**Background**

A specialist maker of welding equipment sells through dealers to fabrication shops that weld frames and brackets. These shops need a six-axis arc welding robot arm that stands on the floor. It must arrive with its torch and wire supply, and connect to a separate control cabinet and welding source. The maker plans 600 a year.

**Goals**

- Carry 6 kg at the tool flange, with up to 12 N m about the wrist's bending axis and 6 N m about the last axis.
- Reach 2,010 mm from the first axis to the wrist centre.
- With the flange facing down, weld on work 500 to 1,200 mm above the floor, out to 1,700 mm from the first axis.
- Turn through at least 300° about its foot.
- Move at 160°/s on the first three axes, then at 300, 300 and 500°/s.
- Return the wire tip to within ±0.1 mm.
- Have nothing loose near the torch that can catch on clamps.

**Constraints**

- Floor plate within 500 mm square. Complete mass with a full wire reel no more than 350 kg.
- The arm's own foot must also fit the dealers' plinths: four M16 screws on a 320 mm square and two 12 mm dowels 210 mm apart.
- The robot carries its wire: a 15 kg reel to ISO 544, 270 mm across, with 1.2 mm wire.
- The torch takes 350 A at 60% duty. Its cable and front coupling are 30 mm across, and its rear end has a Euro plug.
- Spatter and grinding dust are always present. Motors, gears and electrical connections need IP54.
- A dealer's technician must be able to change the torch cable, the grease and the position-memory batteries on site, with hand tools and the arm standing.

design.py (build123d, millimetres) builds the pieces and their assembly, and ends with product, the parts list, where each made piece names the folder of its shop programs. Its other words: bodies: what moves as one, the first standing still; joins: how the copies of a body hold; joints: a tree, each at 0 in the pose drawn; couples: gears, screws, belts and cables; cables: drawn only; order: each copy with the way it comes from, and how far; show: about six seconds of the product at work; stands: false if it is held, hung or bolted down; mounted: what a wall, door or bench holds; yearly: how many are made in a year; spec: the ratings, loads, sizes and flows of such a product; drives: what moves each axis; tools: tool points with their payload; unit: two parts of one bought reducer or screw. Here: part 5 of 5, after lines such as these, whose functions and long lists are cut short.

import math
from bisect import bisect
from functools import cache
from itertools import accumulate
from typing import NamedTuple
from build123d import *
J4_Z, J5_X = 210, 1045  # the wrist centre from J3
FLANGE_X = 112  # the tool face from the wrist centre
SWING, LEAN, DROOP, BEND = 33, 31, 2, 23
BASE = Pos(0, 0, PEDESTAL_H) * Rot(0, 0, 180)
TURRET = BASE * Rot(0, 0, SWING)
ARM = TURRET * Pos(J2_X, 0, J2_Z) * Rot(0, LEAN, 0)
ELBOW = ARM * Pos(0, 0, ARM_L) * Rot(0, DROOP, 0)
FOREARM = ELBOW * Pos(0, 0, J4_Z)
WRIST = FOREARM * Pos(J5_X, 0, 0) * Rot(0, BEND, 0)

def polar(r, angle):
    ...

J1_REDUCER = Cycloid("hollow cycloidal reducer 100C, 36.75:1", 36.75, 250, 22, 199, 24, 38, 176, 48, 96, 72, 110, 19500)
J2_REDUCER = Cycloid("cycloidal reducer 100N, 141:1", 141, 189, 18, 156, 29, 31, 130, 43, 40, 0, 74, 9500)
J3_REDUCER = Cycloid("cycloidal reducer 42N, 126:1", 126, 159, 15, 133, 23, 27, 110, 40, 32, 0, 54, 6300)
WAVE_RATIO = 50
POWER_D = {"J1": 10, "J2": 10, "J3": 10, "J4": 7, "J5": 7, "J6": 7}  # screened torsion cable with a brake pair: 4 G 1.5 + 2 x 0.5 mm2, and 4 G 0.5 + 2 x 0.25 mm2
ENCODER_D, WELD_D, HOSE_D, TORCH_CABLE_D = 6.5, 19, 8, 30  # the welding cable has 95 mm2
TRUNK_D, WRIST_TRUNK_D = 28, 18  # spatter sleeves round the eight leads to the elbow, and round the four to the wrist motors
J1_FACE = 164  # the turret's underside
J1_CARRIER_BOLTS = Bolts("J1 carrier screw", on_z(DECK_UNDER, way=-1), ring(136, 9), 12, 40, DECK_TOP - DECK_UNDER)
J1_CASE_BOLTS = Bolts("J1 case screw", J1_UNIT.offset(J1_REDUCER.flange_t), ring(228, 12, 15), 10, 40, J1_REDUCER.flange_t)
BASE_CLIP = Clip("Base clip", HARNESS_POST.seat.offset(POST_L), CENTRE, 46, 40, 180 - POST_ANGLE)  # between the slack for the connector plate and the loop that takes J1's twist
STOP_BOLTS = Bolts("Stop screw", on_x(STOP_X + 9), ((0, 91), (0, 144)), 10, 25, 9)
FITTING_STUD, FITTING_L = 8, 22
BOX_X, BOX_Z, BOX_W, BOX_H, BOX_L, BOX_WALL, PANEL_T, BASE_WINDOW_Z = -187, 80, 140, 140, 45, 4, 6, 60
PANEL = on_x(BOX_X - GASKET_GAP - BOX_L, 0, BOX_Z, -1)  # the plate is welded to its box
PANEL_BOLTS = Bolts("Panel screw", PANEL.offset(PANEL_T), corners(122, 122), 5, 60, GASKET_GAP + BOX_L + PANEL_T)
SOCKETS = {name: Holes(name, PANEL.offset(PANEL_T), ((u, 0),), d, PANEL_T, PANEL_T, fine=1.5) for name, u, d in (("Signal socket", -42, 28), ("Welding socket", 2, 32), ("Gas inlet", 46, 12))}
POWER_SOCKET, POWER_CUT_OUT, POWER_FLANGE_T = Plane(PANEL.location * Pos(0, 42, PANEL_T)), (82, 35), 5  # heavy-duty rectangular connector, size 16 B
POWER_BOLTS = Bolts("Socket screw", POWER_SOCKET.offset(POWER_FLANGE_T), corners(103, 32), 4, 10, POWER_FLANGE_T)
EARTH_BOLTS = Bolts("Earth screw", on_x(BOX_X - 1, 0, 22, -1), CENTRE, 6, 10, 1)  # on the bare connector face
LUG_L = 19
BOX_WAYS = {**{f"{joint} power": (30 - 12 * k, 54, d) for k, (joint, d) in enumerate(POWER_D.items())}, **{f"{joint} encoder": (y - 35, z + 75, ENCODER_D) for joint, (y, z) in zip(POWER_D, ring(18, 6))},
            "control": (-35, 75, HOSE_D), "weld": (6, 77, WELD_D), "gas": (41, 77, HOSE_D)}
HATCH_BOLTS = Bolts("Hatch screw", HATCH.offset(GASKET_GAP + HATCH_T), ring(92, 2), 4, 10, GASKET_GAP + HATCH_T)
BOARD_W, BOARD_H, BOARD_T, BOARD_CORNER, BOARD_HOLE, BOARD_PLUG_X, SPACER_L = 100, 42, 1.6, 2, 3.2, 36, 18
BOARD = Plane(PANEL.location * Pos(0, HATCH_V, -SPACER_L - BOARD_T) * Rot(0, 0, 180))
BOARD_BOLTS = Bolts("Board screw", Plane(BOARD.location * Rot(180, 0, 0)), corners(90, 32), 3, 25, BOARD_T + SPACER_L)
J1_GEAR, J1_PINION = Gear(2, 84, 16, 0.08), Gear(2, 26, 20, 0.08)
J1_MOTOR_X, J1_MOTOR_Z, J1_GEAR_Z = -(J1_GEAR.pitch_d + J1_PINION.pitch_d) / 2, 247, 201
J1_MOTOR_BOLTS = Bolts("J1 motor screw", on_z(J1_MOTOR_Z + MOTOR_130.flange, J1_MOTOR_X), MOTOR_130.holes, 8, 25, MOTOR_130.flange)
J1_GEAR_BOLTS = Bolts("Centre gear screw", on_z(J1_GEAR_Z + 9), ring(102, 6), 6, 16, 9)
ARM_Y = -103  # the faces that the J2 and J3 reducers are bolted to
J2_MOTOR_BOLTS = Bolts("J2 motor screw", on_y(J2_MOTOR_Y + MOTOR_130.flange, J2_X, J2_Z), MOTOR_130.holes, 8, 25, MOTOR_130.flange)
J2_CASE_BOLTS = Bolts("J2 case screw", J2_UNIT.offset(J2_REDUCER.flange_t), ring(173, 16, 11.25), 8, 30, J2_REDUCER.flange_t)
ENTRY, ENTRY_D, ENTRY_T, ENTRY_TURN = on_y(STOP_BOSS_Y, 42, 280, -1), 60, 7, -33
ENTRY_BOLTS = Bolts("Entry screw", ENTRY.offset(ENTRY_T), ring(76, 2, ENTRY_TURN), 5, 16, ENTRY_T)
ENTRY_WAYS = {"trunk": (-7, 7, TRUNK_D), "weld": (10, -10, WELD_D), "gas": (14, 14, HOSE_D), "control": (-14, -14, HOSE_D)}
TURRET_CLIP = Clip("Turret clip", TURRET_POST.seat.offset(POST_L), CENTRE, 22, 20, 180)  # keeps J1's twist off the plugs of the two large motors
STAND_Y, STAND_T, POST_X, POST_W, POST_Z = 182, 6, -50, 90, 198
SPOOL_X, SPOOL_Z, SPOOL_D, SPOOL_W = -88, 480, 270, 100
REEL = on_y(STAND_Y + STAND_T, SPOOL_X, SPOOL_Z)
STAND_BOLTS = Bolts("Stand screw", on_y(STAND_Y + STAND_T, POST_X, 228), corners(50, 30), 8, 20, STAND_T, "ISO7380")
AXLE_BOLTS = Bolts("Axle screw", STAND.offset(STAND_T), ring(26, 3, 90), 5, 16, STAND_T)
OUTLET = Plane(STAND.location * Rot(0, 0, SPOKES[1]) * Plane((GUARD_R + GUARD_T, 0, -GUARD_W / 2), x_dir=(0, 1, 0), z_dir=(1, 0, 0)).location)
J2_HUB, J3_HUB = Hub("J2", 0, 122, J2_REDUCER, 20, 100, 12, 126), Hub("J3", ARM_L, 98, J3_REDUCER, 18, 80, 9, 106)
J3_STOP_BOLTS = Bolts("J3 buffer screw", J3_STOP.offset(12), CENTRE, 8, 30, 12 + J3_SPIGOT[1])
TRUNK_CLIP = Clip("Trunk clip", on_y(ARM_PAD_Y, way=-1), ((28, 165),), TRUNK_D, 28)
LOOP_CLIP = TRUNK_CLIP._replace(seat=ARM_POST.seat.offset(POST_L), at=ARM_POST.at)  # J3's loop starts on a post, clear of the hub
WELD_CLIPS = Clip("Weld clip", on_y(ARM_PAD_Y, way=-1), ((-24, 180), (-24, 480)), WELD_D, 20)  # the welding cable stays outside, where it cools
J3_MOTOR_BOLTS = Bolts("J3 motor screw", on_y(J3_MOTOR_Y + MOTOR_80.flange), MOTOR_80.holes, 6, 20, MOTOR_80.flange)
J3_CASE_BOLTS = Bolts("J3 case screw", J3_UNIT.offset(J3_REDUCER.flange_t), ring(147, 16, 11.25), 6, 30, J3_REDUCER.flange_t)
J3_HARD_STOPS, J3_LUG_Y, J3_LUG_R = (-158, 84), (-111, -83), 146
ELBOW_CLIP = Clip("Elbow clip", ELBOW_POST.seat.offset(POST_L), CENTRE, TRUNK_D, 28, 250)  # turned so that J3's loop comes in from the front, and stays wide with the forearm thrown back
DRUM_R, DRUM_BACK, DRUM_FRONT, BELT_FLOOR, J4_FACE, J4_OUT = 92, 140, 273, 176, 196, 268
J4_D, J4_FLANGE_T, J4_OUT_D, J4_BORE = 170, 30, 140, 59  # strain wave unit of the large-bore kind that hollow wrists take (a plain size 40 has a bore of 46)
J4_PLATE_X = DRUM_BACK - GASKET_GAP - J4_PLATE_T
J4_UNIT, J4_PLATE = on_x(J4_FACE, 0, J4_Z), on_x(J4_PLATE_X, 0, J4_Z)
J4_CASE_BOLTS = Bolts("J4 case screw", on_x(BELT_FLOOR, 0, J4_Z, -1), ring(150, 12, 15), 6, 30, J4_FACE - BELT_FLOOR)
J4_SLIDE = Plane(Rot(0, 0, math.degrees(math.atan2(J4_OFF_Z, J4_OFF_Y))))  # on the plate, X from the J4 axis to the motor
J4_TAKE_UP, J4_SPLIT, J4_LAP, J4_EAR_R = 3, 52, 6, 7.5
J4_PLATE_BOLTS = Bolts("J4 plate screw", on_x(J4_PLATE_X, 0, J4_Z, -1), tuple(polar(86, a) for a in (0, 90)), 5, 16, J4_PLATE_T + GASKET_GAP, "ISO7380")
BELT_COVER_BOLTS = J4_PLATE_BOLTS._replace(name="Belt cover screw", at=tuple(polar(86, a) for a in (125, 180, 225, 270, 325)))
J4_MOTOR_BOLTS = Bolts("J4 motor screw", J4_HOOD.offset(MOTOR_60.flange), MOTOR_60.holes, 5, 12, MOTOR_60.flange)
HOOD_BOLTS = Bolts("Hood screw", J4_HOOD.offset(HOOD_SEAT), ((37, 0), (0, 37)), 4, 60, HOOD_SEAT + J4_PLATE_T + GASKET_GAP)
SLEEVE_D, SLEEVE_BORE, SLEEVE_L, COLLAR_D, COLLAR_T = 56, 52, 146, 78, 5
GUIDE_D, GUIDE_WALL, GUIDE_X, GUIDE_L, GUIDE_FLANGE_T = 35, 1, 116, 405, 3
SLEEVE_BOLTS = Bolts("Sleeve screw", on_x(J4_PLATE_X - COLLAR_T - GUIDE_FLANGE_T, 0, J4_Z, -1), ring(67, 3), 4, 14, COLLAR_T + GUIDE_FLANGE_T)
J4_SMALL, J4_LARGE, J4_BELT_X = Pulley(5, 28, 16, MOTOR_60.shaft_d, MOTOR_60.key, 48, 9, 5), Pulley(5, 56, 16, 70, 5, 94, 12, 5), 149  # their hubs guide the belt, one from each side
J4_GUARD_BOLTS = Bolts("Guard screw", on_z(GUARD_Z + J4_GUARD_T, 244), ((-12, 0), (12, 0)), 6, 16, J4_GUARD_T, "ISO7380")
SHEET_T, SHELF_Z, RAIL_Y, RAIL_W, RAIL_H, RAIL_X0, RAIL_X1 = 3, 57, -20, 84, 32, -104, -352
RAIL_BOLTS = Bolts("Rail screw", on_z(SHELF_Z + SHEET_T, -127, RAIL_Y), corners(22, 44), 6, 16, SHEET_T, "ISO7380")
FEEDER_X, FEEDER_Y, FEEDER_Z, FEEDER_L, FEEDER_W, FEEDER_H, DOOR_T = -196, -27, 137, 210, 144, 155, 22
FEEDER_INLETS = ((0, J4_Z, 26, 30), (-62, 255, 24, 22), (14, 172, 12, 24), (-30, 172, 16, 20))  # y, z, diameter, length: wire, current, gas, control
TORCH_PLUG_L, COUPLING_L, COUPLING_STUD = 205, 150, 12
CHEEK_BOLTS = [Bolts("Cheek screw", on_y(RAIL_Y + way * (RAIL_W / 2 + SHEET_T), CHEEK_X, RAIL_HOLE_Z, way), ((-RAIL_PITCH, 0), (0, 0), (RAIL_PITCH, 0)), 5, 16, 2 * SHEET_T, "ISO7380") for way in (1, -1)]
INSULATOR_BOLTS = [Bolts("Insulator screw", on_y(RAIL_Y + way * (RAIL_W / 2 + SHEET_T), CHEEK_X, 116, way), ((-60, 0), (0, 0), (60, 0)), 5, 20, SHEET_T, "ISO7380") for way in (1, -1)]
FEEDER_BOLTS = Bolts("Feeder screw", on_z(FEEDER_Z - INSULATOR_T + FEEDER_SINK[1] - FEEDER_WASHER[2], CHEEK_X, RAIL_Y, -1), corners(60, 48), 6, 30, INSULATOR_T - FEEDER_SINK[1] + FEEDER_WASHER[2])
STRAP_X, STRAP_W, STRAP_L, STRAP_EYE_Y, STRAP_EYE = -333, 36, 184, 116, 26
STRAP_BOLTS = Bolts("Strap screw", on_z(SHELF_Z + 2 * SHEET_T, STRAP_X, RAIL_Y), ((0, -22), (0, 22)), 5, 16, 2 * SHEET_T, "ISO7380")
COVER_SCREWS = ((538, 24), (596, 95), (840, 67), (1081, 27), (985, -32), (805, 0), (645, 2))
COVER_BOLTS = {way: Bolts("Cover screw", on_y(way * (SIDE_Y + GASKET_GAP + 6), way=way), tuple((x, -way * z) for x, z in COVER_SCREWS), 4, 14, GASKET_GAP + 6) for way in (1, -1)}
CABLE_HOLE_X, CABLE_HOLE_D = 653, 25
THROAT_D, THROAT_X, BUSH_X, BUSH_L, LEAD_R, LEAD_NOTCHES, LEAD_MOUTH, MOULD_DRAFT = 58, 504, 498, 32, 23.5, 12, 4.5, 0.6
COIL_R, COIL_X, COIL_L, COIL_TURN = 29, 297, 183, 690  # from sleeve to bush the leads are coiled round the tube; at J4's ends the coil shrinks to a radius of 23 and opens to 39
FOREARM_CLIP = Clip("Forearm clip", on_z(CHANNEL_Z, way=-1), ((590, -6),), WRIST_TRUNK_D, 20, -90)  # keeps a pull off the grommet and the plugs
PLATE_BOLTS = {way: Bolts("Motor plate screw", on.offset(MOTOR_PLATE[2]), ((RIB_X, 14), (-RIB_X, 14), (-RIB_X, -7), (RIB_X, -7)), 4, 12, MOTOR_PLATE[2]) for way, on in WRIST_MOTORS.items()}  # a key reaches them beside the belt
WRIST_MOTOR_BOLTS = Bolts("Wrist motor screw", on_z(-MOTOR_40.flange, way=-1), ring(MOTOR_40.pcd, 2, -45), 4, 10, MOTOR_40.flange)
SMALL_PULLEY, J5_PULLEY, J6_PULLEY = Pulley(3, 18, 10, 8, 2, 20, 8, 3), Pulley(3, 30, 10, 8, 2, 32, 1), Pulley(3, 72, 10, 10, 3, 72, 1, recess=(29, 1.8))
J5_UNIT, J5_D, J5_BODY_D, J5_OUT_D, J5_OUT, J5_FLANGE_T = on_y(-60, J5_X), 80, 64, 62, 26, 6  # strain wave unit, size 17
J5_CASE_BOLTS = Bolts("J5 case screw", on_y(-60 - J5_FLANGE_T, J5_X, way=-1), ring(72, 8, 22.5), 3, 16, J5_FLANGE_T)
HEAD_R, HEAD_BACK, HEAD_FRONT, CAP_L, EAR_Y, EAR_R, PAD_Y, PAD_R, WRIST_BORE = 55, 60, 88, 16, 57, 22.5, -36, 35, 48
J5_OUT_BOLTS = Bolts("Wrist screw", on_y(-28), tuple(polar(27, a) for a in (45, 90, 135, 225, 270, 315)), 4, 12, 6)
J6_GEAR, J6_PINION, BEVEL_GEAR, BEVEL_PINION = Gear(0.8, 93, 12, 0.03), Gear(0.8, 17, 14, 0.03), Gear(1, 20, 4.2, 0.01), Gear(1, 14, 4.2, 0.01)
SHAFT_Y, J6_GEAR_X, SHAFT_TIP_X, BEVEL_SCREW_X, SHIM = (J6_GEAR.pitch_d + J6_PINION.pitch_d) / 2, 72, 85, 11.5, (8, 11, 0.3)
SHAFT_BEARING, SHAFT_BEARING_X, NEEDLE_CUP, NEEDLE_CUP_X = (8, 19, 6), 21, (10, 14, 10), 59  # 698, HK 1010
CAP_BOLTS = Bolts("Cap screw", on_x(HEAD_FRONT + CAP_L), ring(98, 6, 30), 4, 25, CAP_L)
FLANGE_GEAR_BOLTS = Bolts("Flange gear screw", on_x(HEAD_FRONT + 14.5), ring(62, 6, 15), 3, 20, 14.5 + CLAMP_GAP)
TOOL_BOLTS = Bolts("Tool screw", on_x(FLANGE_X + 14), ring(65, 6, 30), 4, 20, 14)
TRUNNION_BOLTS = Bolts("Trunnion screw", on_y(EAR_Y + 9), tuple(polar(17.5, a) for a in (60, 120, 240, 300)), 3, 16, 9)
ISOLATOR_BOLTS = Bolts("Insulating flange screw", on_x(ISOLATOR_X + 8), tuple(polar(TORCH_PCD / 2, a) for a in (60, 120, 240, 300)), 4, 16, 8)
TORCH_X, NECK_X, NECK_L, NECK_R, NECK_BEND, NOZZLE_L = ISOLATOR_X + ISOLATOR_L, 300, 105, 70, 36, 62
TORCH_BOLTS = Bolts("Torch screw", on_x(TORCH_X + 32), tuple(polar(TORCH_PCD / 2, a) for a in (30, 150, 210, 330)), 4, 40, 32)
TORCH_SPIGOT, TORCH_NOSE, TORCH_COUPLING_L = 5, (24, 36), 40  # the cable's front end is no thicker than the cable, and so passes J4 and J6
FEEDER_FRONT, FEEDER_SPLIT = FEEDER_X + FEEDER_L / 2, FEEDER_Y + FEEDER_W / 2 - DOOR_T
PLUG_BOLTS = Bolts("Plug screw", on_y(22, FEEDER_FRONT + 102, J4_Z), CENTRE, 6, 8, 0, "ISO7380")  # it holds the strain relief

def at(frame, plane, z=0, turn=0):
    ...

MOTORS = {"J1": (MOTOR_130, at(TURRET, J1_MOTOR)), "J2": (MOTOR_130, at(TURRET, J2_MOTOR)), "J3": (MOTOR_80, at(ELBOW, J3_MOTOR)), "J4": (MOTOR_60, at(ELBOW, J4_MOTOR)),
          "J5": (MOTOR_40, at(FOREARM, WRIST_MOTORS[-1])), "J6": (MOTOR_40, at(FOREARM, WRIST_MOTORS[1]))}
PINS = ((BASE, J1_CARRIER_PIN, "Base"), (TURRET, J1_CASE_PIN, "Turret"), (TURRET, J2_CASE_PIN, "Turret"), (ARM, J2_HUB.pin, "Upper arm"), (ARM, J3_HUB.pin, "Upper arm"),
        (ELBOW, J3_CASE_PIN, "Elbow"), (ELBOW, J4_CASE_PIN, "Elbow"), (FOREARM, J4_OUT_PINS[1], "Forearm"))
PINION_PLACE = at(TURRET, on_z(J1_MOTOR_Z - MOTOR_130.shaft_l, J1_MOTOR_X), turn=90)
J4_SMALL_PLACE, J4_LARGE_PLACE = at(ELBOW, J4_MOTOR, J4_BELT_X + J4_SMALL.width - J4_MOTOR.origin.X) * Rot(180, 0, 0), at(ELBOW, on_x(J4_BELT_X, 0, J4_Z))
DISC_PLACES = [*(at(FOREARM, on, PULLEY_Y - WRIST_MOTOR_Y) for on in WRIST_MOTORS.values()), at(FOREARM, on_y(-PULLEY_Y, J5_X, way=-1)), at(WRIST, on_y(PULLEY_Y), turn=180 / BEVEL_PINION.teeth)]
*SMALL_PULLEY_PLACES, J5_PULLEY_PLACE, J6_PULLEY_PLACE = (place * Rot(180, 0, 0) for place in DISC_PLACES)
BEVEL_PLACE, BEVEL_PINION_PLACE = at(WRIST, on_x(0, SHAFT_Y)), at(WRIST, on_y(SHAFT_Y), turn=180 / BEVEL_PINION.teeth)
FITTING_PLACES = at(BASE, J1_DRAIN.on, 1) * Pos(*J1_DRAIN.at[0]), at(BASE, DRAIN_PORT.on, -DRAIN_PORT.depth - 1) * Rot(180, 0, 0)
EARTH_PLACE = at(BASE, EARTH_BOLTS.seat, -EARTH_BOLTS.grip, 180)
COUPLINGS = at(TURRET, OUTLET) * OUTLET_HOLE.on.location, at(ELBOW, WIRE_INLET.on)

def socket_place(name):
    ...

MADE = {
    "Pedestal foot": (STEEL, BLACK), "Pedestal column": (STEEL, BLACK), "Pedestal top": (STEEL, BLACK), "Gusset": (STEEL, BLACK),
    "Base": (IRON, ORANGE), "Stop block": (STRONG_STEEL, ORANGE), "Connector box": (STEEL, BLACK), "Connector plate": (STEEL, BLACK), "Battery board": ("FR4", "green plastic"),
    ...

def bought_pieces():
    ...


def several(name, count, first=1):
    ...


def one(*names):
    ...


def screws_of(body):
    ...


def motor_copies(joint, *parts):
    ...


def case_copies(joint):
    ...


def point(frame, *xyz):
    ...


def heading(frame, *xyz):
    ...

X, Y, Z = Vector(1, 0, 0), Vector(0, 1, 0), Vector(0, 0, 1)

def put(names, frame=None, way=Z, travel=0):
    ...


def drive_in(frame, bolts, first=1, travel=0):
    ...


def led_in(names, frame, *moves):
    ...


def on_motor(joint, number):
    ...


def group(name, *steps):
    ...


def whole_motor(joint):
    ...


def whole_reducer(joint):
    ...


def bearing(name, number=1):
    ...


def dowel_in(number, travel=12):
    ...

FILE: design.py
def clip_on(frame, clip, travel=12, first=1):
    return [put(several(clip.name, len(clip.at), first), frame, clip.seat.z_dir, travel), drive_in(frame, clip.bolts, first, max(travel, 40))]


def disc_on(name, number, screw=""):
    return [put(name, DISC_PLACES[number - 1], Z, 10), put(screw or f"Disc screw-{number}", DISC_PLACES[number - 1], Z, 14)]

def wrist_drive(joint, number, way):
    frame, pulley = MOTORS[joint][1], SMALL_PULLEY_PLACES[number - 1]
    return [group(f"{joint} motor", whole_motor(joint), put(f"Motor plate-{number}", frame, Z, 30), drive_in(frame, WRIST_MOTOR_BOLTS, 2 * number - 1),
                  put(f"Wrist motor pulley-{number}", frame, Z, 20), put(f"Pulley set screw-{number}", pulley, X, 10)),
            put(f"@{joint} motor", frame, Z, 140), drive_in(FOREARM, PLATE_BOLTS[way], 4 * number - 3)]


HERE = Location()
# The harness is threaded (and clipped in the base before that goes on the pedestal), the belts are tensioned and the gear rooms greased before the covers go on, and the faces of bearing cap and trunnion get liquid gasket; none of it has a step
ORDER = [
    put("Pedestal foot"), put("Pedestal column", HERE, Z, 20), put(several("Gusset", 4), HERE, Z, 540), put("Pedestal top", HERE, Z, 20), *(led_in(several("Anchor", 2, 2 * k + 1), Rot(0, 0, 90 * k), Z * 25, X * 80) for k in range(4)),
    group("J1 reducer", *whole_reducer("J1"), put("Centre gear", TURRET, Z, 20), drive_in(TURRET, J1_GEAR_BOLTS), put(bearing("Centre bearing"), TURRET, Z, 20)),
    group("panel", put("Connector plate"), put("Connector box", BASE, X, 10), put([*SOCKETS, "Power socket"], BASE, -X, 20), drive_in(BASE, POWER_BOLTS), put(several("Board spacer", 4), BASE, X, 50), put("Battery board", BASE, X, 50),
          drive_in(BASE, BOARD_BOLTS, travel=55), put("Hatch gasket", BASE, -X, 35), put("Battery hatch", BASE, -X, 35), drive_in(BASE, HATCH_BOLTS, travel=40)),
    group("base", put("Base"), dowel_in(1, 60), put("Drain fitting-2", BASE, -X, 12), put("Grease plug-1", BASE, X, 14),
          put("Box gasket", BASE, -X, 10), put("Earth lug", BASE, -X, 10), drive_in(BASE, EARTH_BOLTS), put("@panel", BASE, -X, 40), drive_in(BASE, PANEL_BOLTS)),
    group("J1", put("Turret"), put("Tube seal", TURRET, -Z, 90), dowel_in(2), put("@J1 reducer", TURRET, -Z, 90), drive_in(TURRET, J1_CASE_BOLTS), put("@base", BASE, -Z, 70), drive_in(BASE, J1_CARRIER_BOLTS, travel=140),
          put("Cable tube", BASE, -Z, 260), put("Drain fitting-1", BASE, -Z, 110), put("Harness post-1", BASE, -Z, 110), *clip_on(BASE, BASE_CLIP, 80)),
    put(several("Base dowel", 2), BASE, Z, 50), put("@J1", BASE, Z, 40), *(led_in(several(name, 2, first), BASE, Z * 56, Y * way * 120) for name in ("Foot washer", "Foot bolt") for first, way in ((1, 1), (3, -1))),
    put("J1 buffer-1", TURRET, Y, 12), put("J1 buffer-2", TURRET, -Y, 12), put("Stop block", BASE, X, 10), drive_in(BASE, STOP_BOLTS), put("Grease plug-6", TURRET, Z, 150),
    put("Harness post-2", TURRET, Z, 150), put("Turret clip", TURRET, -X, 170), drive_in(TURRET, TURRET_CLIP.bolts, travel=130), put("Cable entry", TURRET, -Y, 20), drive_in(TURRET, ENTRY_BOLTS),
    group("J1 motor", whole_motor("J1"), put("Large motor ring-1", TURRET, -Z, 60), put("Motor pinion", TURRET, -Z, 50), put("Pinion set screw", PINION_PLACE, X, 20)),
    put("@J1 motor", TURRET, Z, 200), drive_in(TURRET, J1_MOTOR_BOLTS),
    group("J2 reducer", *whole_reducer("J2")), dowel_in(3), put("@J2 reducer", TURRET, -Y, 70), drive_in(TURRET, J2_CASE_BOLTS),
    group("upper arm", put("Upper arm"), dowel_in(4, 55), dowel_in(5, 55), put("J2 buffer-1", ARM, X, 12), put("J2 buffer-2", ARM, -X, 12), put("J3 buffer", ARM, Y, 10), drive_in(ARM, J3_STOP_BOLTS),
          put(several("Window liner", 2), ARM, -Y, 14), *clip_on(ARM, TRUNK_CLIP), put("Harness post-3", ARM, -Y, 12), *clip_on(ARM, LOOP_CLIP, first=2), *clip_on(ARM, WELD_CLIPS)),
    put("@upper arm", ARM, -Y, 100), drive_in(ARM, J2_HUB.bolts, travel=65), put("Grease plug-3", ARM, -Y, 40), put("Grease plug-2", TURRET, Y, 110),
    group("J2 motor", whole_motor("J2"), put("Large motor ring-2", TURRET, -Y, 60), *on_motor("J2", 1)), put("@J2 motor", TURRET, Y, 240), drive_in(TURRET, J2_MOTOR_BOLTS),
    group("J3 reducer", *whole_reducer("J3")),
    group("J3 motor", whole_motor("J3"), put("J3 motor ring", ELBOW, -Y, 45), *on_motor("J3", 2)),
    group("J4 reducer", put(["J4 flexspline", "J4 circular spline", "J4 wave generator"]), put("J4 pulley", ELBOW, -X, 35), put("J4 set screw-1", J4_LARGE_PLACE, X, 18)),
    group("J4 motor", whole_motor("J4")),
    group("J4 drive", put("J4 plate"), put("Motor hood", ELBOW, -X, 10), put("@J4 motor", ELBOW, -X, 95), drive_in(ELBOW, J4_MOTOR_BOLTS, travel=65), put("J4 motor pulley", ELBOW, X, 30), put("J4 set screw-2", J4_SMALL_PLACE, X, 22)),
    group("belt cover", put("Belt cover"), put("Lap seal", ELBOW, X, 10)),
    group("elbow", put("Elbow"), put("Core cap", ELBOW, -Y, 20), put("Harness post-4", ELBOW, Z, 12), *clip_on(ELBOW, ELBOW_CLIP), dowel_in(6), put("@J3 reducer", ELBOW, -Y, 90), drive_in(ELBOW, J3_CASE_BOLTS), put("Grease plug-5", ELBOW, Y, 65), put("@J3 motor", ELBOW, Y, 160), drive_in(ELBOW, J3_MOTOR_BOLTS),
          dowel_in(7, 90), put("@J4 reducer", ELBOW, X, 140), drive_in(ELBOW, J4_CASE_BOLTS, travel=70), put("J4 belt", ELBOW, -X, 35), put("Belt gasket", ELBOW, -X, 10), put("@J4 drive", ELBOW, -X, 45), drive_in(ELBOW, J4_PLATE_BOLTS), drive_in(ELBOW, HOOD_BOLTS),
          led_in(["@belt cover"], at(ELBOW, J4_PLATE) * J4_SLIDE.location, -X * J4_TAKE_UP, -Z * 12), drive_in(ELBOW, BELT_COVER_BOLTS), put("Sleeve", ELBOW, -X, 160), put("Sleeve seal", ELBOW, X, 20)),
    put("@elbow", ELBOW, Y, 60), drive_in(ARM, J3_HUB.bolts, travel=65), put("Grease plug-4", ARM, -Y, 40),
    put(["Shoulder cover", "Elbow cover"], ARM, -Y, 10), drive_in(ARM, J2_HUB.cover_bolts), drive_in(ARM, J3_HUB.cover_bolts),
    group("forearm", put("Forearm"), put("Reducer dowel", FOREARM, -X, 16), dowel_in(8, 16), put("Throat bush", FOREARM, -X, 270), put("Forearm grommet", FOREARM, -Z, 100), *clip_on(FOREARM, FOREARM_CLIP, 100)),
    put("@forearm", FOREARM, X, 30), *(led_in(several("Forearm screw", 2, 2 * k + 1), FOREARM * Rot(90 * k, 0, 0), X * 40, Y * 90) for k in range(4)), put("J4 guard", ELBOW, Z, 25), drive_in(ELBOW, J4_GUARD_BOLTS, travel=40),
    group("guide", put("Guide tube"), put("Guide flange", ELBOW, -X, 20)), put("@guide", ELBOW, -X, GUIDE_L), drive_in(ELBOW, SLEEVE_BOLTS, travel=30),
    group("flange", put("Tool flange"), put(bearing("J6 bearing"), WRIST, -X, 15), put("Flange gear", WRIST, -X, 15), drive_in(WRIST, FLANGE_GEAR_BOLTS, travel=45)),
    group("bearing cap", put("Bearing cap"), put("Front seal", WRIST, X, 12)),
    group("wrist", put("Wrist"), put("Rear seal", WRIST, X, 30), put(bearing("Shaft bearing"), WRIST, -X, 70), put("Needle cup", WRIST, X, 40), put("Pinion shaft", WRIST, X, 90), put("Shim-1", WRIST, -X, 65),
          put("Bevel gear", WRIST, -X, 65), put("Bevel set screw", WRIST, Y, 18), put("End cap seal", WRIST, -X, 15), put("@flange", WRIST, X, 35), put("@bearing cap", WRIST, X, 35), drive_in(WRIST, CAP_BOLTS)),
    put("@wrist", WRIST, X, 130), put(["J5 circular spline", "J5 flexspline", "J5 wave generator"], FOREARM, -Y, 50), drive_in(FOREARM, J5_CASE_BOLTS), drive_in(WRIST, J5_OUT_BOLTS, travel=120),
    group("bevel pinion", put("Bevel pinion"), put("Input shim-1", WRIST, Y, 30)),
    group("trunnion", put("Trunnion"), put(bearing("Fork bearing"), WRIST, -Y, 20), put(bearing("Input bearing", 1), WRIST, -Y, 12), put("@bevel pinion", WRIST, -Y, 40), put("Input spacer", WRIST, Y, 22),
          put(bearing("Input bearing", 2), WRIST, Y, 18), put("Input shim-2", WRIST, Y, 10), put("J6 key", BEVEL_PINION_PLACE, X, 10)),
    put("@trunnion", WRIST, Y, 30), drive_in(WRIST, TRUNNION_BOLTS, travel=25),
    *wrist_drive("J5", 1, -1), *wrist_drive("J6", 2, 1),
    put("J5 pulley", FOREARM, -Y, 20), put("J6 pulley", FOREARM, Y, 20), put("J5 belt", FOREARM, -Y, 25), put("J6 belt", FOREARM, Y, 25),
    *disc_on("Motor pulley disc-1", 1), *disc_on("Motor pulley disc-2", 2), *disc_on("J5 pulley disc", 3), *disc_on("J6 pulley disc", 4, "J6 disc screw"),
    put("Cover gasket-1", FOREARM, -Y, 25), put("Cover gasket-2", FOREARM, Y, 25), put("Far cover", FOREARM, -Y, 25), drive_in(FOREARM, COVER_BOLTS[-1], travel=30), put("Near cover", FOREARM, Y, 25), drive_in(FOREARM, COVER_BOLTS[1], len(COVER_SCREWS) + 1, 30),
    put("Tool dowel-1", WRIST, X, 12), put("Torch adapter", WRIST, X, 15), drive_in(WRIST, TOOL_BOLTS, travel=32), put("Tool dowel-2", WRIST, X, 12),
    group("insulating flange", put("Insulating flange"), put(several("Thread insert", 4), WRIST, X, 12), put("Tool dowel-3", WRIST, X, 12)), put("@insulating flange", WRIST, X, 40), drive_in(WRIST, ISOLATOR_BOLTS, travel=32),
    # The torch cable is pushed through from the feeder, and coupled in front of the flange
    group("torch", put(["Torch mount", "Torch neck", "Nozzle"]), put("Torch coupling", WRIST, -X, 40), put("Torch set screw", WRIST, Y, 30)), put("@torch", WRIST, X, 60), drive_in(WRIST, TORCH_BOLTS, travel=75),
    put("Feeder rail", ELBOW, Z, 40), drive_in(ELBOW, RAIL_BOLTS), put("Cable strap", ELBOW, Z, 10), drive_in(ELBOW, STRAP_BOLTS), put(several("Rail nut", 2, 7), ELBOW, -Z, 35), put("Grommet", ELBOW, Z, 10),
    group("feeder", put(["Feeder", "Feed rolls", "Feeder door", "Feeder window"]), put("Insulator", ELBOW, -Z, 10), put(several("Feeder washer", 4), ELBOW, -Z, 15), drive_in(ELBOW, FEEDER_BOLTS, travel=45),
          put("Feeder cheek-1", ELBOW, Y, 10), drive_in(ELBOW, INSULATOR_BOLTS[0]), put("Feeder cheek-2", ELBOW, -Y, 10), drive_in(ELBOW, INSULATOR_BOLTS[1], 4), put("Torch plug", ELBOW, X, 15), drive_in(ELBOW, PLUG_BOLTS), put("Conduit coupling-2", COUPLINGS[1], Z, 15)),
    put("@feeder", ELBOW, Z, 140), drive_in(ELBOW, CHEEK_BOLTS[0]), drive_in(ELBOW, CHEEK_BOLTS[1], 4), *(led_in(several("Rail nut", 3, first), ELBOW, Y * way * 14, -Z * 30) for first, way in ((1, -1), (4, 1))),
    group("stand", put("Spool stand"), put("Spool guard", TURRET, Y, 10), put("Conduit arm", at(TURRET, OUTLET), Z, 10), put("Conduit coupling-1", COUPLINGS[0], Z, 15), put("Coupling nut", COUPLINGS[0], -Z, 10),
          put(["Reel axle", "Reel sleeve"], TURRET, Y, 110), drive_in(TURRET, AXLE_BOLTS)),
    put("@stand", TURRET, Y, 20), drive_in(TURRET, STAND_BOLTS), put(["Spool", "Welding wire"], TURRET, Y, 130), put("Reel nut", TURRET, Y, 20)]


# Ways of the cables: (body, point) from the sockets outward
FRAMES = {"base": BASE, "turret": TURRET, "upper arm": ARM, "elbow": ELBOW, "forearm": FOREARM, "wrist": WRIST, "flange": WRIST}


def way_on(body, *points):
    return [(body, point(FRAMES[body], *p)) for p in points]


def headings(way):
    steps = [(b[1] - a[1]) for a, b in zip(way, way[1:])]
    return [steps[0].normalized(), *((a.normalized() * b.length + b.normalized() * a.length).normalized() for a, b in zip(steps, steps[1:])), steps[-1].normalized()]


def beside(way, side, u, v):
    """The place of one cable in a bundle that follows this way."""
    out = []
    for (body, p), along in zip(way, headings(way)):
        side = (side - along * side.dot(along)).normalized()
        out.append((body, p + side * u + along.cross(side) * v))
    return out


def cable(d, finish, *ways):
    way = [spot for part in ways for spot in part]
    return {"d": d, "finish": finish, "through": [[body, p, along] for (body, p), along in zip(way, headings(way))]}


def socket_back(name, u=0, v=0):
    y, down = (0, PANEL.to_local_coords(POWER_SOCKET.origin).Y) if name == "Power socket" else SOCKETS[name].at[0]
    return way_on("base", (PANEL.origin.X + 6, y + u, BOX_Z - down + v))


def from_socket(name, line, u=0, v=0):
    """From the back of a socket through the gasket of the box."""
    return socket_back(name, u, v) + way_on("base", (BOX_X, *BOX_WAYS[line][:2]))


def to_motor(body, joint, encoder, lead):
    motor, place = MOTORS[joint]
    end = motor.terminals()[encoder]
    return [(body, point(place, end.X + lead, 0, end.Z)), (body, point(place, *end))]


def entry(name):
    u, v, _ = ENTRY_WAYS[name]
    return [("turret", point(at(TURRET, ENTRY), u, v, z)) for z in (-12, ENTRY_T + 2)]


# The lines bow out along the wall to the base clip, which lets the connector plate be drawn back. From the clip they lie in a loose loop round the base, in a braided sleeve,
# and rise through the tube. That makes 950 mm to the turret clip, so J1 twists them by 175 degrees a metre at most
BASE_SLACK = way_on("base", (-150, 22, 75), (-124, 53, 72), (-101, 98, 63), (-58, 134, 51), (3, 130, 43))
BASE_LOOP = way_on("base", *BASE_CLIP.through(way=-1), (106, 59, 29), (128, -9, 23), (103, -85, 26), (43, -133, 27), (-25, -138, 36), (-79, -113, 41), (-127, -59, 35), (-129, -22, 29), (-106, 15, 23), (-63, 31, 28), (-30, 25, 43), (-7, 10, 73))
RISER = BASE_SLACK + BASE_LOOP + way_on("base", (0, 0, 110), (0, 0, 170)) + way_on("turret", (0, 0, 240))
RISER_D = [*(d for joint in MOTORS for d in (POWER_D[joint], ENCODER_D)), HOSE_D, HOSE_D]
# 750 mm from the entry to the clip, so that it bends on a radius of 100 mm or more over J2's whole range; it bows out to the far side
SHOULDER_LOOP = way_on("turret", (22, -237, 276), (0, -319, 268), (-7, -393, 294), (18, -444, 364), (48, -442, 411), (95, -403, 457), (148, -334, 480), (184, -283, 492))
IN_THE_ARM = way_on("upper arm", (1, -225, 101), *TRUNK_CLIP.through(), (0, -206, 216), (0, -194, 249), (0, -167, 273), (0, -146, 312), (0, -141, 412), (0, -146, 513), (0, -167, 552), (0, -194, 576), (0, -220, 610),
                    *LOOP_CLIP.through())
# 530 mm from clip to clip, so that it bends on a radius of 100 mm or more over J3's whole range
ELBOW_LOOP = way_on("upper arm", (13, -241, 733), (45, -261, 787), (90, -271, 835)) + way_on("elbow", (131, -258, 117), (155, -214, 159), (145, -154, 184), (103, -104, 191), *ELBOW_CLIP.through(way=-1))
TRUNK = entry("trunk") + SHOULDER_LOOP + IN_THE_ARM + ELBOW_LOOP
# Behind the elbow clip the trunk fans out; power lead and encoder lead of each motor
TO_J3 = ((-6, -56, 184), (-24, -44, 158), (-4, -32, 116), (40, -20, 108), (62, 8, 108)), ((-4, -46, 184), (-14, -40, 150), (-6, -28, 134), (38, 2, 102), (67, 18, 88))
TO_J4 = ((2, -46, 180), (-6, -32, 160), (12, -18, 134)), ((8, -54, 166), (-8, -32, 148), (-6, -12, 138))
WRIST_TRUNK = way_on("forearm", *FOREARM_CLIP.through(), (630, -6, 7), (647, -1, 12), (CABLE_HOLE_X, 0, 26), (CABLE_HOLE_X, 0, 35))


def in_riser(k):
    """The k-th of the lines that lie round the welding cable in the J1 tube."""
    return beside(RISER[::-1], heading(BASE, *Y), *polar((WELD_D + HOSE_D) / 2 + 4, -360 * (sum(RISER_D[:k]) + RISER_D[k] / 2 - sum(RISER_D[:2])) / sum(RISER_D)))[-2::-1]


def through_j4(k):
    """The k-th of the four wrist leads, from the elbow clip through the sleeve, the coil and the bush."""
    y, z = polar((GUIDE_D + SLEEVE_BORE) / 4, 180 + 19 * (k - 1.5))
    start = 180 + 360 / LEAD_NOTCHES * (k - 1.5)
    coil = [(COIL_X + COIL_L * t, *polar(COIL_R, start + COIL_TURN * t)) for t in ((n + 0.5) / 12 for n in range(12))]
    still = [(-4, z / 2 - 70, -z / 2 - 26), (-20, z - 66, -58), (16, z - 32, -82), (52, z / 2 - 22, z - 36), (68, -32, z - 22), *((x, y, z) for x in (SLEEVE_BOLTS.seat.origin.X - 4, 150, J4_OUT - 10, J4_PLATE_X + SLEEVE_L)), *coil[:6]]
    return way_on("elbow", *((x, y, J4_Z + z) for x, y, z in still)) + way_on("forearm", *coil[6:], *((BUSH_X + x, *polar(LEAD_R, start + COIL_TURN)) for x in (0, 8, BUSH_L - 6, BUSH_L)))


def motor_cable(joint, encoder):
    """Power, earth and brake in one cable; the encoder with its back-up supply in another."""
    axis = int(joint[1]) - 1
    k = 2 * axis + encoder
    start = from_socket("Signal socket", f"{joint} encoder", *polar(7.5, 60 * axis)) if encoder else from_socket("Power socket", f"{joint} power", BOX_WAYS[f"{joint} power"][0], 4)
    clipped = beside(way_on("turret", (-10, 16, 280), *TURRET_CLIP.through(way=-1)), heading(TURRET, *X), *polar(7.4 if encoder else 5, 180 - 90 * k))
    trunk = beside(way_on("turret", (6, -16, 300), (20, -60, 320), (32, -112, 297)) + TRUNK, heading(TURRET, *X), *polar(8.6 * (k > 4), 360 * k / 7))
    sleeve = through_j4(k - 8) + beside(WRIST_TRUNK, heading(FOREARM, *Y), *polar(4.9, 90 * k + 45))
    rest = {"J1": clipped + way_on("turret", (-24, 88 - 6 * encoder, 298 + 7 * encoder), (-34, 83 - 6 * encoder, 320 + 4 * encoder), (-56, 77 - 3 * encoder, 338 + 8 * encoder), (-78, 96, 346 + 22 * encoder), (-80, 132, 354 + 34 * encoder), (-99, 146, 367 + 40 * encoder))
            + to_motor("turret", joint, encoder, 26),
            "J2": clipped + way_on("turret", (2, 96, 280 - 9 * encoder), (50, 86, 258 - 9 * encoder), (100, 50 + 9 * encoder, 239), (134, 36 + 9 * encoder, 252), (146, 42 + 14 * encoder, 280), (168, 66 + 42 * encoder, 302)) + to_motor("turret", joint, encoder, 18),
            "J3": trunk + way_on("elbow", *TO_J3[encoder], (72 + 9 * encoder, 46, 82), (108, 72 + 24 * encoder, 32)) + to_motor("elbow", joint, encoder, 20),
            "J4": trunk + way_on("elbow", *TO_J4[encoder]) + to_motor("elbow", joint, encoder, 25),
            "J5": trunk + sleeve + way_on("forearm", (650, 3 + 17 * encoder, 52)) + to_motor("forearm", joint, encoder, 5),
            "J6": trunk + sleeve + way_on("forearm", (656, -5 - 15 * encoder, 52)) + to_motor("forearm", joint, encoder, 5)}[joint]
    return cable(RISER_D[k], "black rubber", start, in_riser(k), rest)


def to_feeder(inlet, lead):
    y, z, _, length = FEEDER_INLETS[inlet]
    x = FEEDER_X - FEEDER_L / 2 - length
    return way_on("elbow", (x - lead, y, z), (x, y, z))


def feeder_line(finish, socket_name, way, inlet, side):
    loop = (way_on("turret", (126, -262, 240), (210, -278, 248), (252, -280, 292), (214, -276, 354)) + way_on("upper arm", (-60, -244, 10), (-153, -205, 121), (-221, -170, 265), (-268, -120, 445), (-231, -85, 545), (-168, -70, 640))
            + way_on("elbow", (-170, -80, -35), (-235, -86, 40), (-320, -84, 95)))
    u, v, _ = ENTRY_WAYS[way]
    return cable(HOSE_D, finish, from_socket(socket_name, way), in_riser(12 + (side > 0)), way_on("turret", (12 + u / 2, -20, 296 + v), (30 + u, -70, 304 + v)), entry(way), way_on("turret", (58 + u, -222, 264 + v)),
                 beside(loop, heading(TURRET, *Y), 4.5 * side, 0), way_on("elbow", (-372, FEEDER_INLETS[inlet][0] - 24, 146)), to_feeder(inlet, 26))


# 2.3 m long, for couplings that come 2 m apart with the arm stretched out; its slack bows out to the far side
CONDUIT = ([("turret", point(COUPLINGS[0], 0, 0, COUPLING_L + z)) for z in (0, 40)] + way_on("turret", (-610, 170, 900), (-785, -5, 1055), (-905, -210, 1180), (-865, -350, 1315), (-585, -355, 1450), (-235, -235, 1535))
           + way_on("elbow", (-640, -30, 120)) + [("elbow", point(COUPLINGS[1], 0, 0, COUPLING_L + z)) for z in (8, 0)])
RATIOS = {"J1": J1_REDUCER.ratio * J1_GEAR.teeth / J1_PINION.teeth, "J2": J2_REDUCER.ratio, "J3": J3_REDUCER.ratio, "J4": (WAVE_RATIO + 1) * J4_LARGE.teeth / J4_SMALL.teeth,
          "J5": WAVE_RATIO * J5_PULLEY.teeth / SMALL_PULLEY.teeth, "J6": J6_PULLEY.teeth / SMALL_PULLEY.teeth * BEVEL_GEAR.teeth / BEVEL_PINION.teeth * J6_GEAR.teeth / J6_PINION.teeth}


def hinge(name, on, moves, frame, where, axis, limits=None, **more):
    return {"name": name, "type": "hinge", "on": on, "moves": moves, "at": point(frame, *where), "axis": heading(frame, *axis), **({"range": limits} if limits else {}), **more}


def drive(joint, motor_torque, efficiency, speed, limits=(math.inf, math.inf), **more):
    """limits: rated and peak torque that the gearing bears, to which the controller holds the current."""
    full = motor_torque * RATIOS[joint] * efficiency
    return {"joint": joint, "by": motor_copies(joint, "stator", "rotor"), "rated": round(min(full, limits[0])), "peak": round(min(2.8 * full, limits[1])), "speed": speed, "brake": True, **more}


product = {
    "name": "Six-axis arc welding robot",
    "yearly": 600,
    "pieces": {name: {"folder": name.lower().replace(" ", "_"), "material": material, "finish": finish} for name, (material, finish) in MADE.items()} | bought_pieces(),
    "bodies": {
        "base": one("Pedestal foot", "Base"),
        "turret": [*one("Turret", "J1 case ring", "J2 case ring", "Centre bearing outer", "Tube seal", "Grease plug-2", "Grease plug-6", "Spool stand", "Spool guard", "Conduit arm", "Conduit coupling-1", "Coupling nut", "Reel axle"), *case_copies("J1"), *case_copies("J2"),
                   *motor_copies("J1"), *motor_copies("J2"), *several("Large motor ring", 2), *several("J1 buffer", 2), *one("Harness post-2", "Turret clip", "Cable entry"), *several("Diamond pin", 2, 2), *screws_of("turret")],
        "J1 input": [*one("J1 input gear", "Centre gear", "Centre bearing inner"), *screws_of("J1 input")],
        "J1 rotor": one("Large rotor-1", "Motor pinion", "Pinion set screw"),
        "J2 rotor": one("Large rotor-2", "J2 input gear", "Shaft screw-1"),
        "reel": one("Reel sleeve", "Spool", "Welding wire", "Reel nut"),
        "upper arm": [*one("Upper arm", "J2 carrier", "J3 carrier", "J2 carrier ring", "J3 carrier ring", "Shoulder cover", "Elbow cover", "J3 buffer", "Grease plug-3", "Grease plug-4", "Harness post-3"),
                      *(copy for name in ("J2 buffer", "Window liner", "Trunk clip", "Weld clip") for copy in several(name, 2)), *several("Diamond pin", 2, 4), *screws_of("upper arm")],
        "elbow": [*one("Elbow", "Core cap", "J3 case ring", "J3 motor ring", "Grease plug-5", "J4 flexspline", "J4 belt", "J4 plate", "Belt cover", "Belt gasket", "Lap seal", "Motor hood", "Sleeve", "Sleeve seal", "Guide tube", "Guide flange", "J4 guard", "Harness post-4", "Elbow clip",
                       "Feeder rail", "Insulator", "Feeder", "Feed rolls", "Feeder door", "Feeder window", "Conduit coupling-2", "Torch plug", "Cable strap", "Grommet"), *several("Feeder cheek", 2), *several("Feeder washer", 4), *several("Rail nut", 8), *several("Diamond pin", 2, 6),
                  *case_copies("J3"), *motor_copies("J3"), *motor_copies("J4"), *screws_of("elbow")],
        "J3 rotor": one("J3 rotor", "J3 input gear", "Shaft screw-2"),
        "J4 input": one("J4 wave generator", "J4 pulley", "J4 set screw-1"),
        "J4 rotor": one("J4 rotor", "J4 motor pulley", "J4 set screw-2"),
        "forearm": [*one("Forearm", "J4 circular spline", "Near cover", "Far cover", "J5 belt", "J6 belt", "J5 circular spline", "Fork bearing outer", "Forearm grommet", "Forearm clip", "Throat bush"), *several("Cover gasket", 2), *several("Motor plate", 2),
                    *one("Reducer dowel", "Diamond pin-8"), *motor_copies("J5"), *motor_copies("J6"), *screws_of("forearm")],
        "J5 input": one("J5 wave generator", "J5 pulley", "J5 pulley disc", "Disc screw-3"),
        "J5 rotor": one("Wrist rotor-1", "Wrist motor pulley-1", "Pulley set screw-1", "Motor pulley disc-1", "Disc screw-1"),
        "J6 rotor": one("Wrist rotor-2", "Wrist motor pulley-2", "Pulley set screw-2", "Motor pulley disc-2", "Disc screw-2"),
        "wrist": [*one("Wrist", "J5 flexspline", "Trunnion", "Fork bearing inner", "End cap seal", "Rear seal", "Front seal", "Bearing cap", "J6 bearing outer", "Shaft bearing outer", "Needle cup"), *several("Input bearing outer", 2), *screws_of("wrist")],
        "J6 input": [*one("Bevel pinion", "J6 key", "J6 pulley", "J6 pulley disc", "J6 disc screw", "Input spacer"), *several("Input shim", 2), *several("Input bearing inner", 2)],
        "J6 shaft": one("Pinion shaft", "Bevel gear", "Bevel set screw", "Shim-1", "Shaft bearing inner"),
        "flange": [*one("Tool flange", "Flange gear", "J6 bearing inner", "Torch adapter", "Insulating flange", "Torch mount", "Torch neck", "Nozzle", "Torch coupling", "Torch set screw"), *several("Tool dowel", 3), *several("Thread insert", 4),
                   *screws_of("flange")]},

    "joins": [
        *([*pair, "weld"] for pair in (one("Pedestal column", "Pedestal foot"), one("Pedestal top", "Pedestal column"), *([g, f"Pedestal {p}-1"] for g in several("Gusset", 4) for p in ("foot", "column")))),  # MAG fillet welds
        [*one("Spool guard", "Spool stand"), "weld"], [*one("Conduit arm", "Spool guard"), "weld"], [*one("Conduit arm", "Spool stand"), "weld"], [*one("Guide tube", "Guide flange"), "weld"],  # TIG
        [*one("Connector box", "Connector plate"), "weld"],  # a tight seam all round
        [*one("Lap seal", "Belt cover"), "glue"],
        # The round dowels are m6 in H7; they are drawn at their nominal size
        *([*one(*pair), "press"] for pair in (
            ("Cable tube", "Base"), ("Base dowel-1", "Pedestal top"), ("Base dowel-2", "Pedestal top"), ("Tool dowel-1", "Tool flange"), ("Tool dowel-2", "Torch adapter"), ("Tool dowel-3", "Insulating flange"),
            ("Sleeve seal", "Sleeve"), ("Throat bush", "Forearm"), ("Tube seal", "Turret"), ("Centre bearing inner", "Centre gear"),
            ("Core cap", "Elbow"), ("Window liner-1", "Upper arm"), ("Window liner-2", "Upper arm"), ("Fork bearing inner", "Trunnion"), ("End cap seal", "Wrist"), ("Rear seal", "Wrist"), ("Front seal", "Bearing cap"),
            ("Input bearing inner-1", "Bevel pinion"), ("Input bearing inner-2", "Bevel pinion"), ("Shaft bearing inner", "Pinion shaft"), ("Needle cup", "Wrist"), ("J6 bearing inner", "Tool flange"),
            ("Reducer dowel", "Forearm"), *((f"Diamond pin-{k + 1}", casting) for k, (_, _, casting) in enumerate(PINS)))),
        *([*one(*pair), "glue"] for pair in (  # retaining compound
            ("Centre bearing outer", "Turret"), ("Fork bearing outer", "Forearm"), ("Input bearing outer-1", "Trunnion"), ("Input bearing outer-2", "Trunnion"), ("Shaft bearing outer", "Wrist")))],
    "joints": [  # the controller stops J1 one degree short of its buffers, and J2 and J3 three
        hinge("J1", "base", "turret", BASE, (0, 0, J1_FACE), Z, [-165 - SWING, 165 - SWING]),
        hinge("J2", "turret", "upper arm", ARM, (0, ARM_Y, 0), Y, [-80 - LEAN, 147 - LEAN]),
        hinge("J3", "upper arm", "elbow", ELBOW, (0, ARM_Y, 0), Y, [J3_HARD_STOPS[0] + 3 - DROOP, J3_HARD_STOPS[1] - 3 - DROOP]),
        hinge("J4", "elbow", "forearm", FOREARM, (J4_FACE + J4_FLANGE_T, 0, 0), X, [-180, 180]),
        hinge("J5", "forearm", "wrist", WRIST, (0, 0, 0), Y, [-130 - BEND, 130 - BEND]),
        hinge("J6", "wrist", "flange", WRIST, (HEAD_FRONT, 0, 0), X, [-360, 360]),  # the bare flange's range; with the torch cable in it, the controller stops at 220 each way
        *(hinge(f"{joint} rotor", on, f"{joint} rotor", MOTORS[joint][1], (0, 0, 0), Z) for joint, on in zip(MOTORS, ("turret", "turret", "elbow", "elbow", "forearm", "forearm"))),
        hinge("J1 input", "turret", "J1 input", TURRET, (0, 0, J1_GEAR_Z), -Z),
        hinge("J4 input", "elbow", "J4 input", FOREARM, (J4_FACE, 0, 0), X),
        hinge("J5 input", "forearm", "J5 input", FOREARM, J5_UNIT.origin, -Y),
        hinge("J6 input", "wrist", "J6 input", WRIST, (0, EAR_Y, 0), Y),
        hinge("J6 shaft", "wrist", "J6 shaft", WRIST, (NEEDLE_CUP_X, SHAFT_Y, 0), X),
        hinge("reel", "turret", "reel", TURRET, REEL.origin, Y, holds_by=one("Reel axle", "Reel sleeve"))],  # the wire turns it against the hub's brake
    "couples": [
        {"follows": "J1 input", "drive": "J1", "ratio": J1_REDUCER.ratio, "between": one("J1 input gear", "J1 carrier"), "unit": True},
        {"follows": "J1 rotor", "drive": "J1 input", "ratio": -J1_GEAR.teeth / J1_PINION.teeth, "between": one("Motor pinion", "Centre gear")},
        {"follows": "J2 rotor", "drive": "J2", "ratio": -J2_REDUCER.ratio, "between": one("J2 input gear", "J2 carrier"), "unit": True},
        {"follows": "J3 rotor", "drive": "J3", "ratio": J3_REDUCER.ratio, "between": one("J3 input gear", "J3 carrier"), "unit": True},
        {"follows": "J4 input", "drive": "J4", "ratio": WAVE_RATIO + 1, "between": one("J4 wave generator", "J4 circular spline"), "unit": True},
        {"follows": "J4 rotor", "drive": "J4 input", "between": one("J4 motor pulley", "J4 pulley"), "belt": "J4 belt-1"},
        {"follows": "J5 input", "drive": "J5", "ratio": WAVE_RATIO, "between": one("J5 wave generator", "J5 flexspline"), "unit": True},
        {"follows": "J5 rotor", "drive": "J5 input", "between": one("Wrist motor pulley-1", "J5 pulley"), "belt": "J5 belt-1"},
        {"follows": "J6 shaft", "drive": "J6", "ratio": -J6_GEAR.teeth / J6_PINION.teeth, "between": one("Pinion shaft", "Flange gear")},
        {"follows": "J6 input", "drive": "J6 shaft", "ratio": -BEVEL_GEAR.teeth / BEVEL_PINION.teeth, "between": one("Bevel pinion", "Bevel gear")},
        {"follows": "J6 rotor", "drive": "J6 input", "between": one("Wrist motor pulley-2", "J6 pulley"), "belt": "J6 belt-1"}],
    "drives": [drive("J1", 7.7, 0.8, 160), drive("J2", 7.7, 0.8, 160), drive("J3", 3.2, 0.8, 160), drive("J4", 1.27, 0.65, 300), drive("J5", 0.32, 0.7, 300, (21, 44)), drive("J6", 0.32, 0.8, 500, (8, 18), **{"with": "J5"})],
    "tools": [{"on": "Tool flange-1", "at": point(WRIST, FLANGE_X, 0, 0), "payload_kg": 6}],
    # The cabinet (three-phase 380 V, 4.5 kVA) holds the main breaker, the fused 24 V supply, the six drives, the brake outputs and the two-channel stop circuit, which takes the torque off all drives, drops the brakes and ends the arc.
    # Power socket, 40 poles of 16 A: J1 and J2 400 V 5 A (15 A peak), J3 220 V 4.5 A (14 A), J4 220 V 2.8 A (8.5 A), J5 and J6 220 V 1.1 A (3.3 A); each from its drive by its own cable, with earth and a 24 V 1 A brake pair.
    # That takes 36 poles. The socket's own earth goes to the lug on the base. Feeder, conduit and torch are insulated from the arm.
    # Signal socket: six encoders, 5 V 0.15 A and RS-485, each by its own cable to its drive; the battery board backs them up with 3.6 V; the red line takes 24 V 5 A, the feeder's encoder, its gas valve and the torch's collision switch.
    # Welding socket: 350 A at 60% duty from the welding source by the thick cable, which bears 520 A at that duty in free air, to the feeder, and on through the torch cable; it returns by the work's own lead.
    # Gas inlet: by the blue hose to the feeder's valve, and on through the torch cable.
    "cables": [
        *(motor_cable(joint, encoder) for joint in MOTORS for encoder in (0, 1)),
        cable(BASE_CLIP.bore, "black rubber", BASE_LOOP), cable(TRUNK_D, "black rubber", TRUNK), cable(WRIST_TRUNK_D, "black rubber", WRIST_TRUNK),
        cable(3, "red rubber", [("base", point(at(BASE, BOARD), BOARD_PLUG_X, 0, z)) for z in (BOARD_T, 6)], way_on("base", (-233, -33, 115), (-219, -29, 98), (-211, -30, 97), (-198, -43, 91), (-220, -47, 79)), socket_back("Signal socket")),
        cable(3, "#9acd32 rubber", socket_back("Power socket", -36, -10), way_on("base", (-213, -26, 24), (-212, 10, 20), (-219, 42, 20), (-203, 52, 21), (-192, 42, 23)), [("base", point(EARTH_PLACE, -LUG_L, 0, 2.5))]),
        cable(HOSE_D, "clear", [("base", point(FITTING_PLACES[0], 0, 0, z)) for z in (6, FITTING_L)], way_on("base", (-31, -34, 63), (-10, -36, 44), (70, -18, 52), (118, 0, 51)), [("base", point(FITTING_PLACES[1], 0, 0, z)) for z in (FITTING_L, 6)]),
        cable(WELD_D, "black rubber", from_socket("Welding socket", "weld"), RISER, way_on("turret", (11, -19, 276), (32, -59, 291), (52, -130, 273)), entry("weld"), way_on("turret", (58, -200, 267), (138, -244, 256), (236, -224, 310), (284, -214, 420)),
              way_on("upper arm", (14, -204, 88), *WELD_CLIPS.through(0), (-46, -198, 330), *WELD_CLIPS.through(1), (-78, -198, 552), (-140, -197, 554), (-190, -170, 510)),
              way_on("elbow", (-245, -100, -300), (-300, -30, -225), (-335, 50, -85), *((STRAP_X, RAIL_Y + STRAP_EYE_Y, z) for z in (10, 50, 75)), (-362, 79, 138), (-418, 20, 175), (-422, -34, 212), (-398, -55, 241)), to_feeder(1, 36)),
        feeder_line("#3f8fd8 rubber", "Gas inlet", "gas", 2, 1), feeder_line("#a8324a rubber", "Signal socket", "control", 3, -1),
        cable(11, "black rubber", CONDUIT),
        cable(1.2, "copper", way_on("turret", (SPOOL_X - 98, STAND_Y + 59, SPOOL_Z - 80), (-290, STAND_Y + 59, 520)), [("turret", point(COUPLINGS[0], 0, 0, z)) for z in (-28, -COUPLING_STUD)]),
        cable(TORCH_CABLE_D, "black rubber", way_on("elbow", (FEEDER_FRONT + TORCH_PLUG_L, 0, J4_Z), (200, 0, J4_Z)), way_on("forearm", (470, 0, 0), (GUIDE_X + GUIDE_L, 0, 0), (590, 0, -10), (690, 0, -28), (850, 0, -14), (985, 0, 6)), way_on("wrist", (55, 0, 0)), way_on("flange", (TORCH_X - TORCH_SPIGOT - TORCH_COUPLING_L, 0, 0)))],
    "order": ORDER,
    "show": [
        {"move": {"J1": -35, "J2": -28, "J3": -14, "J4": 0, "J5": 30, "J6": 0}, "seconds": 1.2},
        {"move": {"J1": -62, "J2": 4, "J3": -4, "J4": 45, "J5": 22, "J6": -185}, "seconds": 1.2},
        {"move": {"J1": -33, "J2": -6, "J3": 9, "J4": 0, "J5": 18, "J6": 0, "reel": 90}, "seconds": 1.2, "steady": True},
        {"move": {"J1": -4, "J2": 4, "J3": -4, "J4": -45, "J5": 22, "J6": 185, "reel": 180}, "seconds": 1.2, "steady": True},
        {"move": {"J1": 0, "J2": 0, "J3": 0, "J4": 0, "J5": 0, "J6": 0}, "seconds": 1.2}],
    "stands": False, "mounted": ["Pedestal foot-1", *several("Anchor", 8)],
    "spec": {"grams": 195000 + 85000 + 31000,  # the robot, and my estimates for the pedestal and the welding gear
             "ip": 54,  # of the motors, gear rooms, belt rooms and connector box; the harness ways through the castings are open
             "mates": [["Base-1", "holes 320"]],
             "flows": [{"of": "argon", "bar": 4, "in": point(socket_place("Gas inlet"), 0, 0, 20), "out": point(socket_place("Gas inlet"), 0, 0, -PANEL_T - 4), "bore": 3}]}}
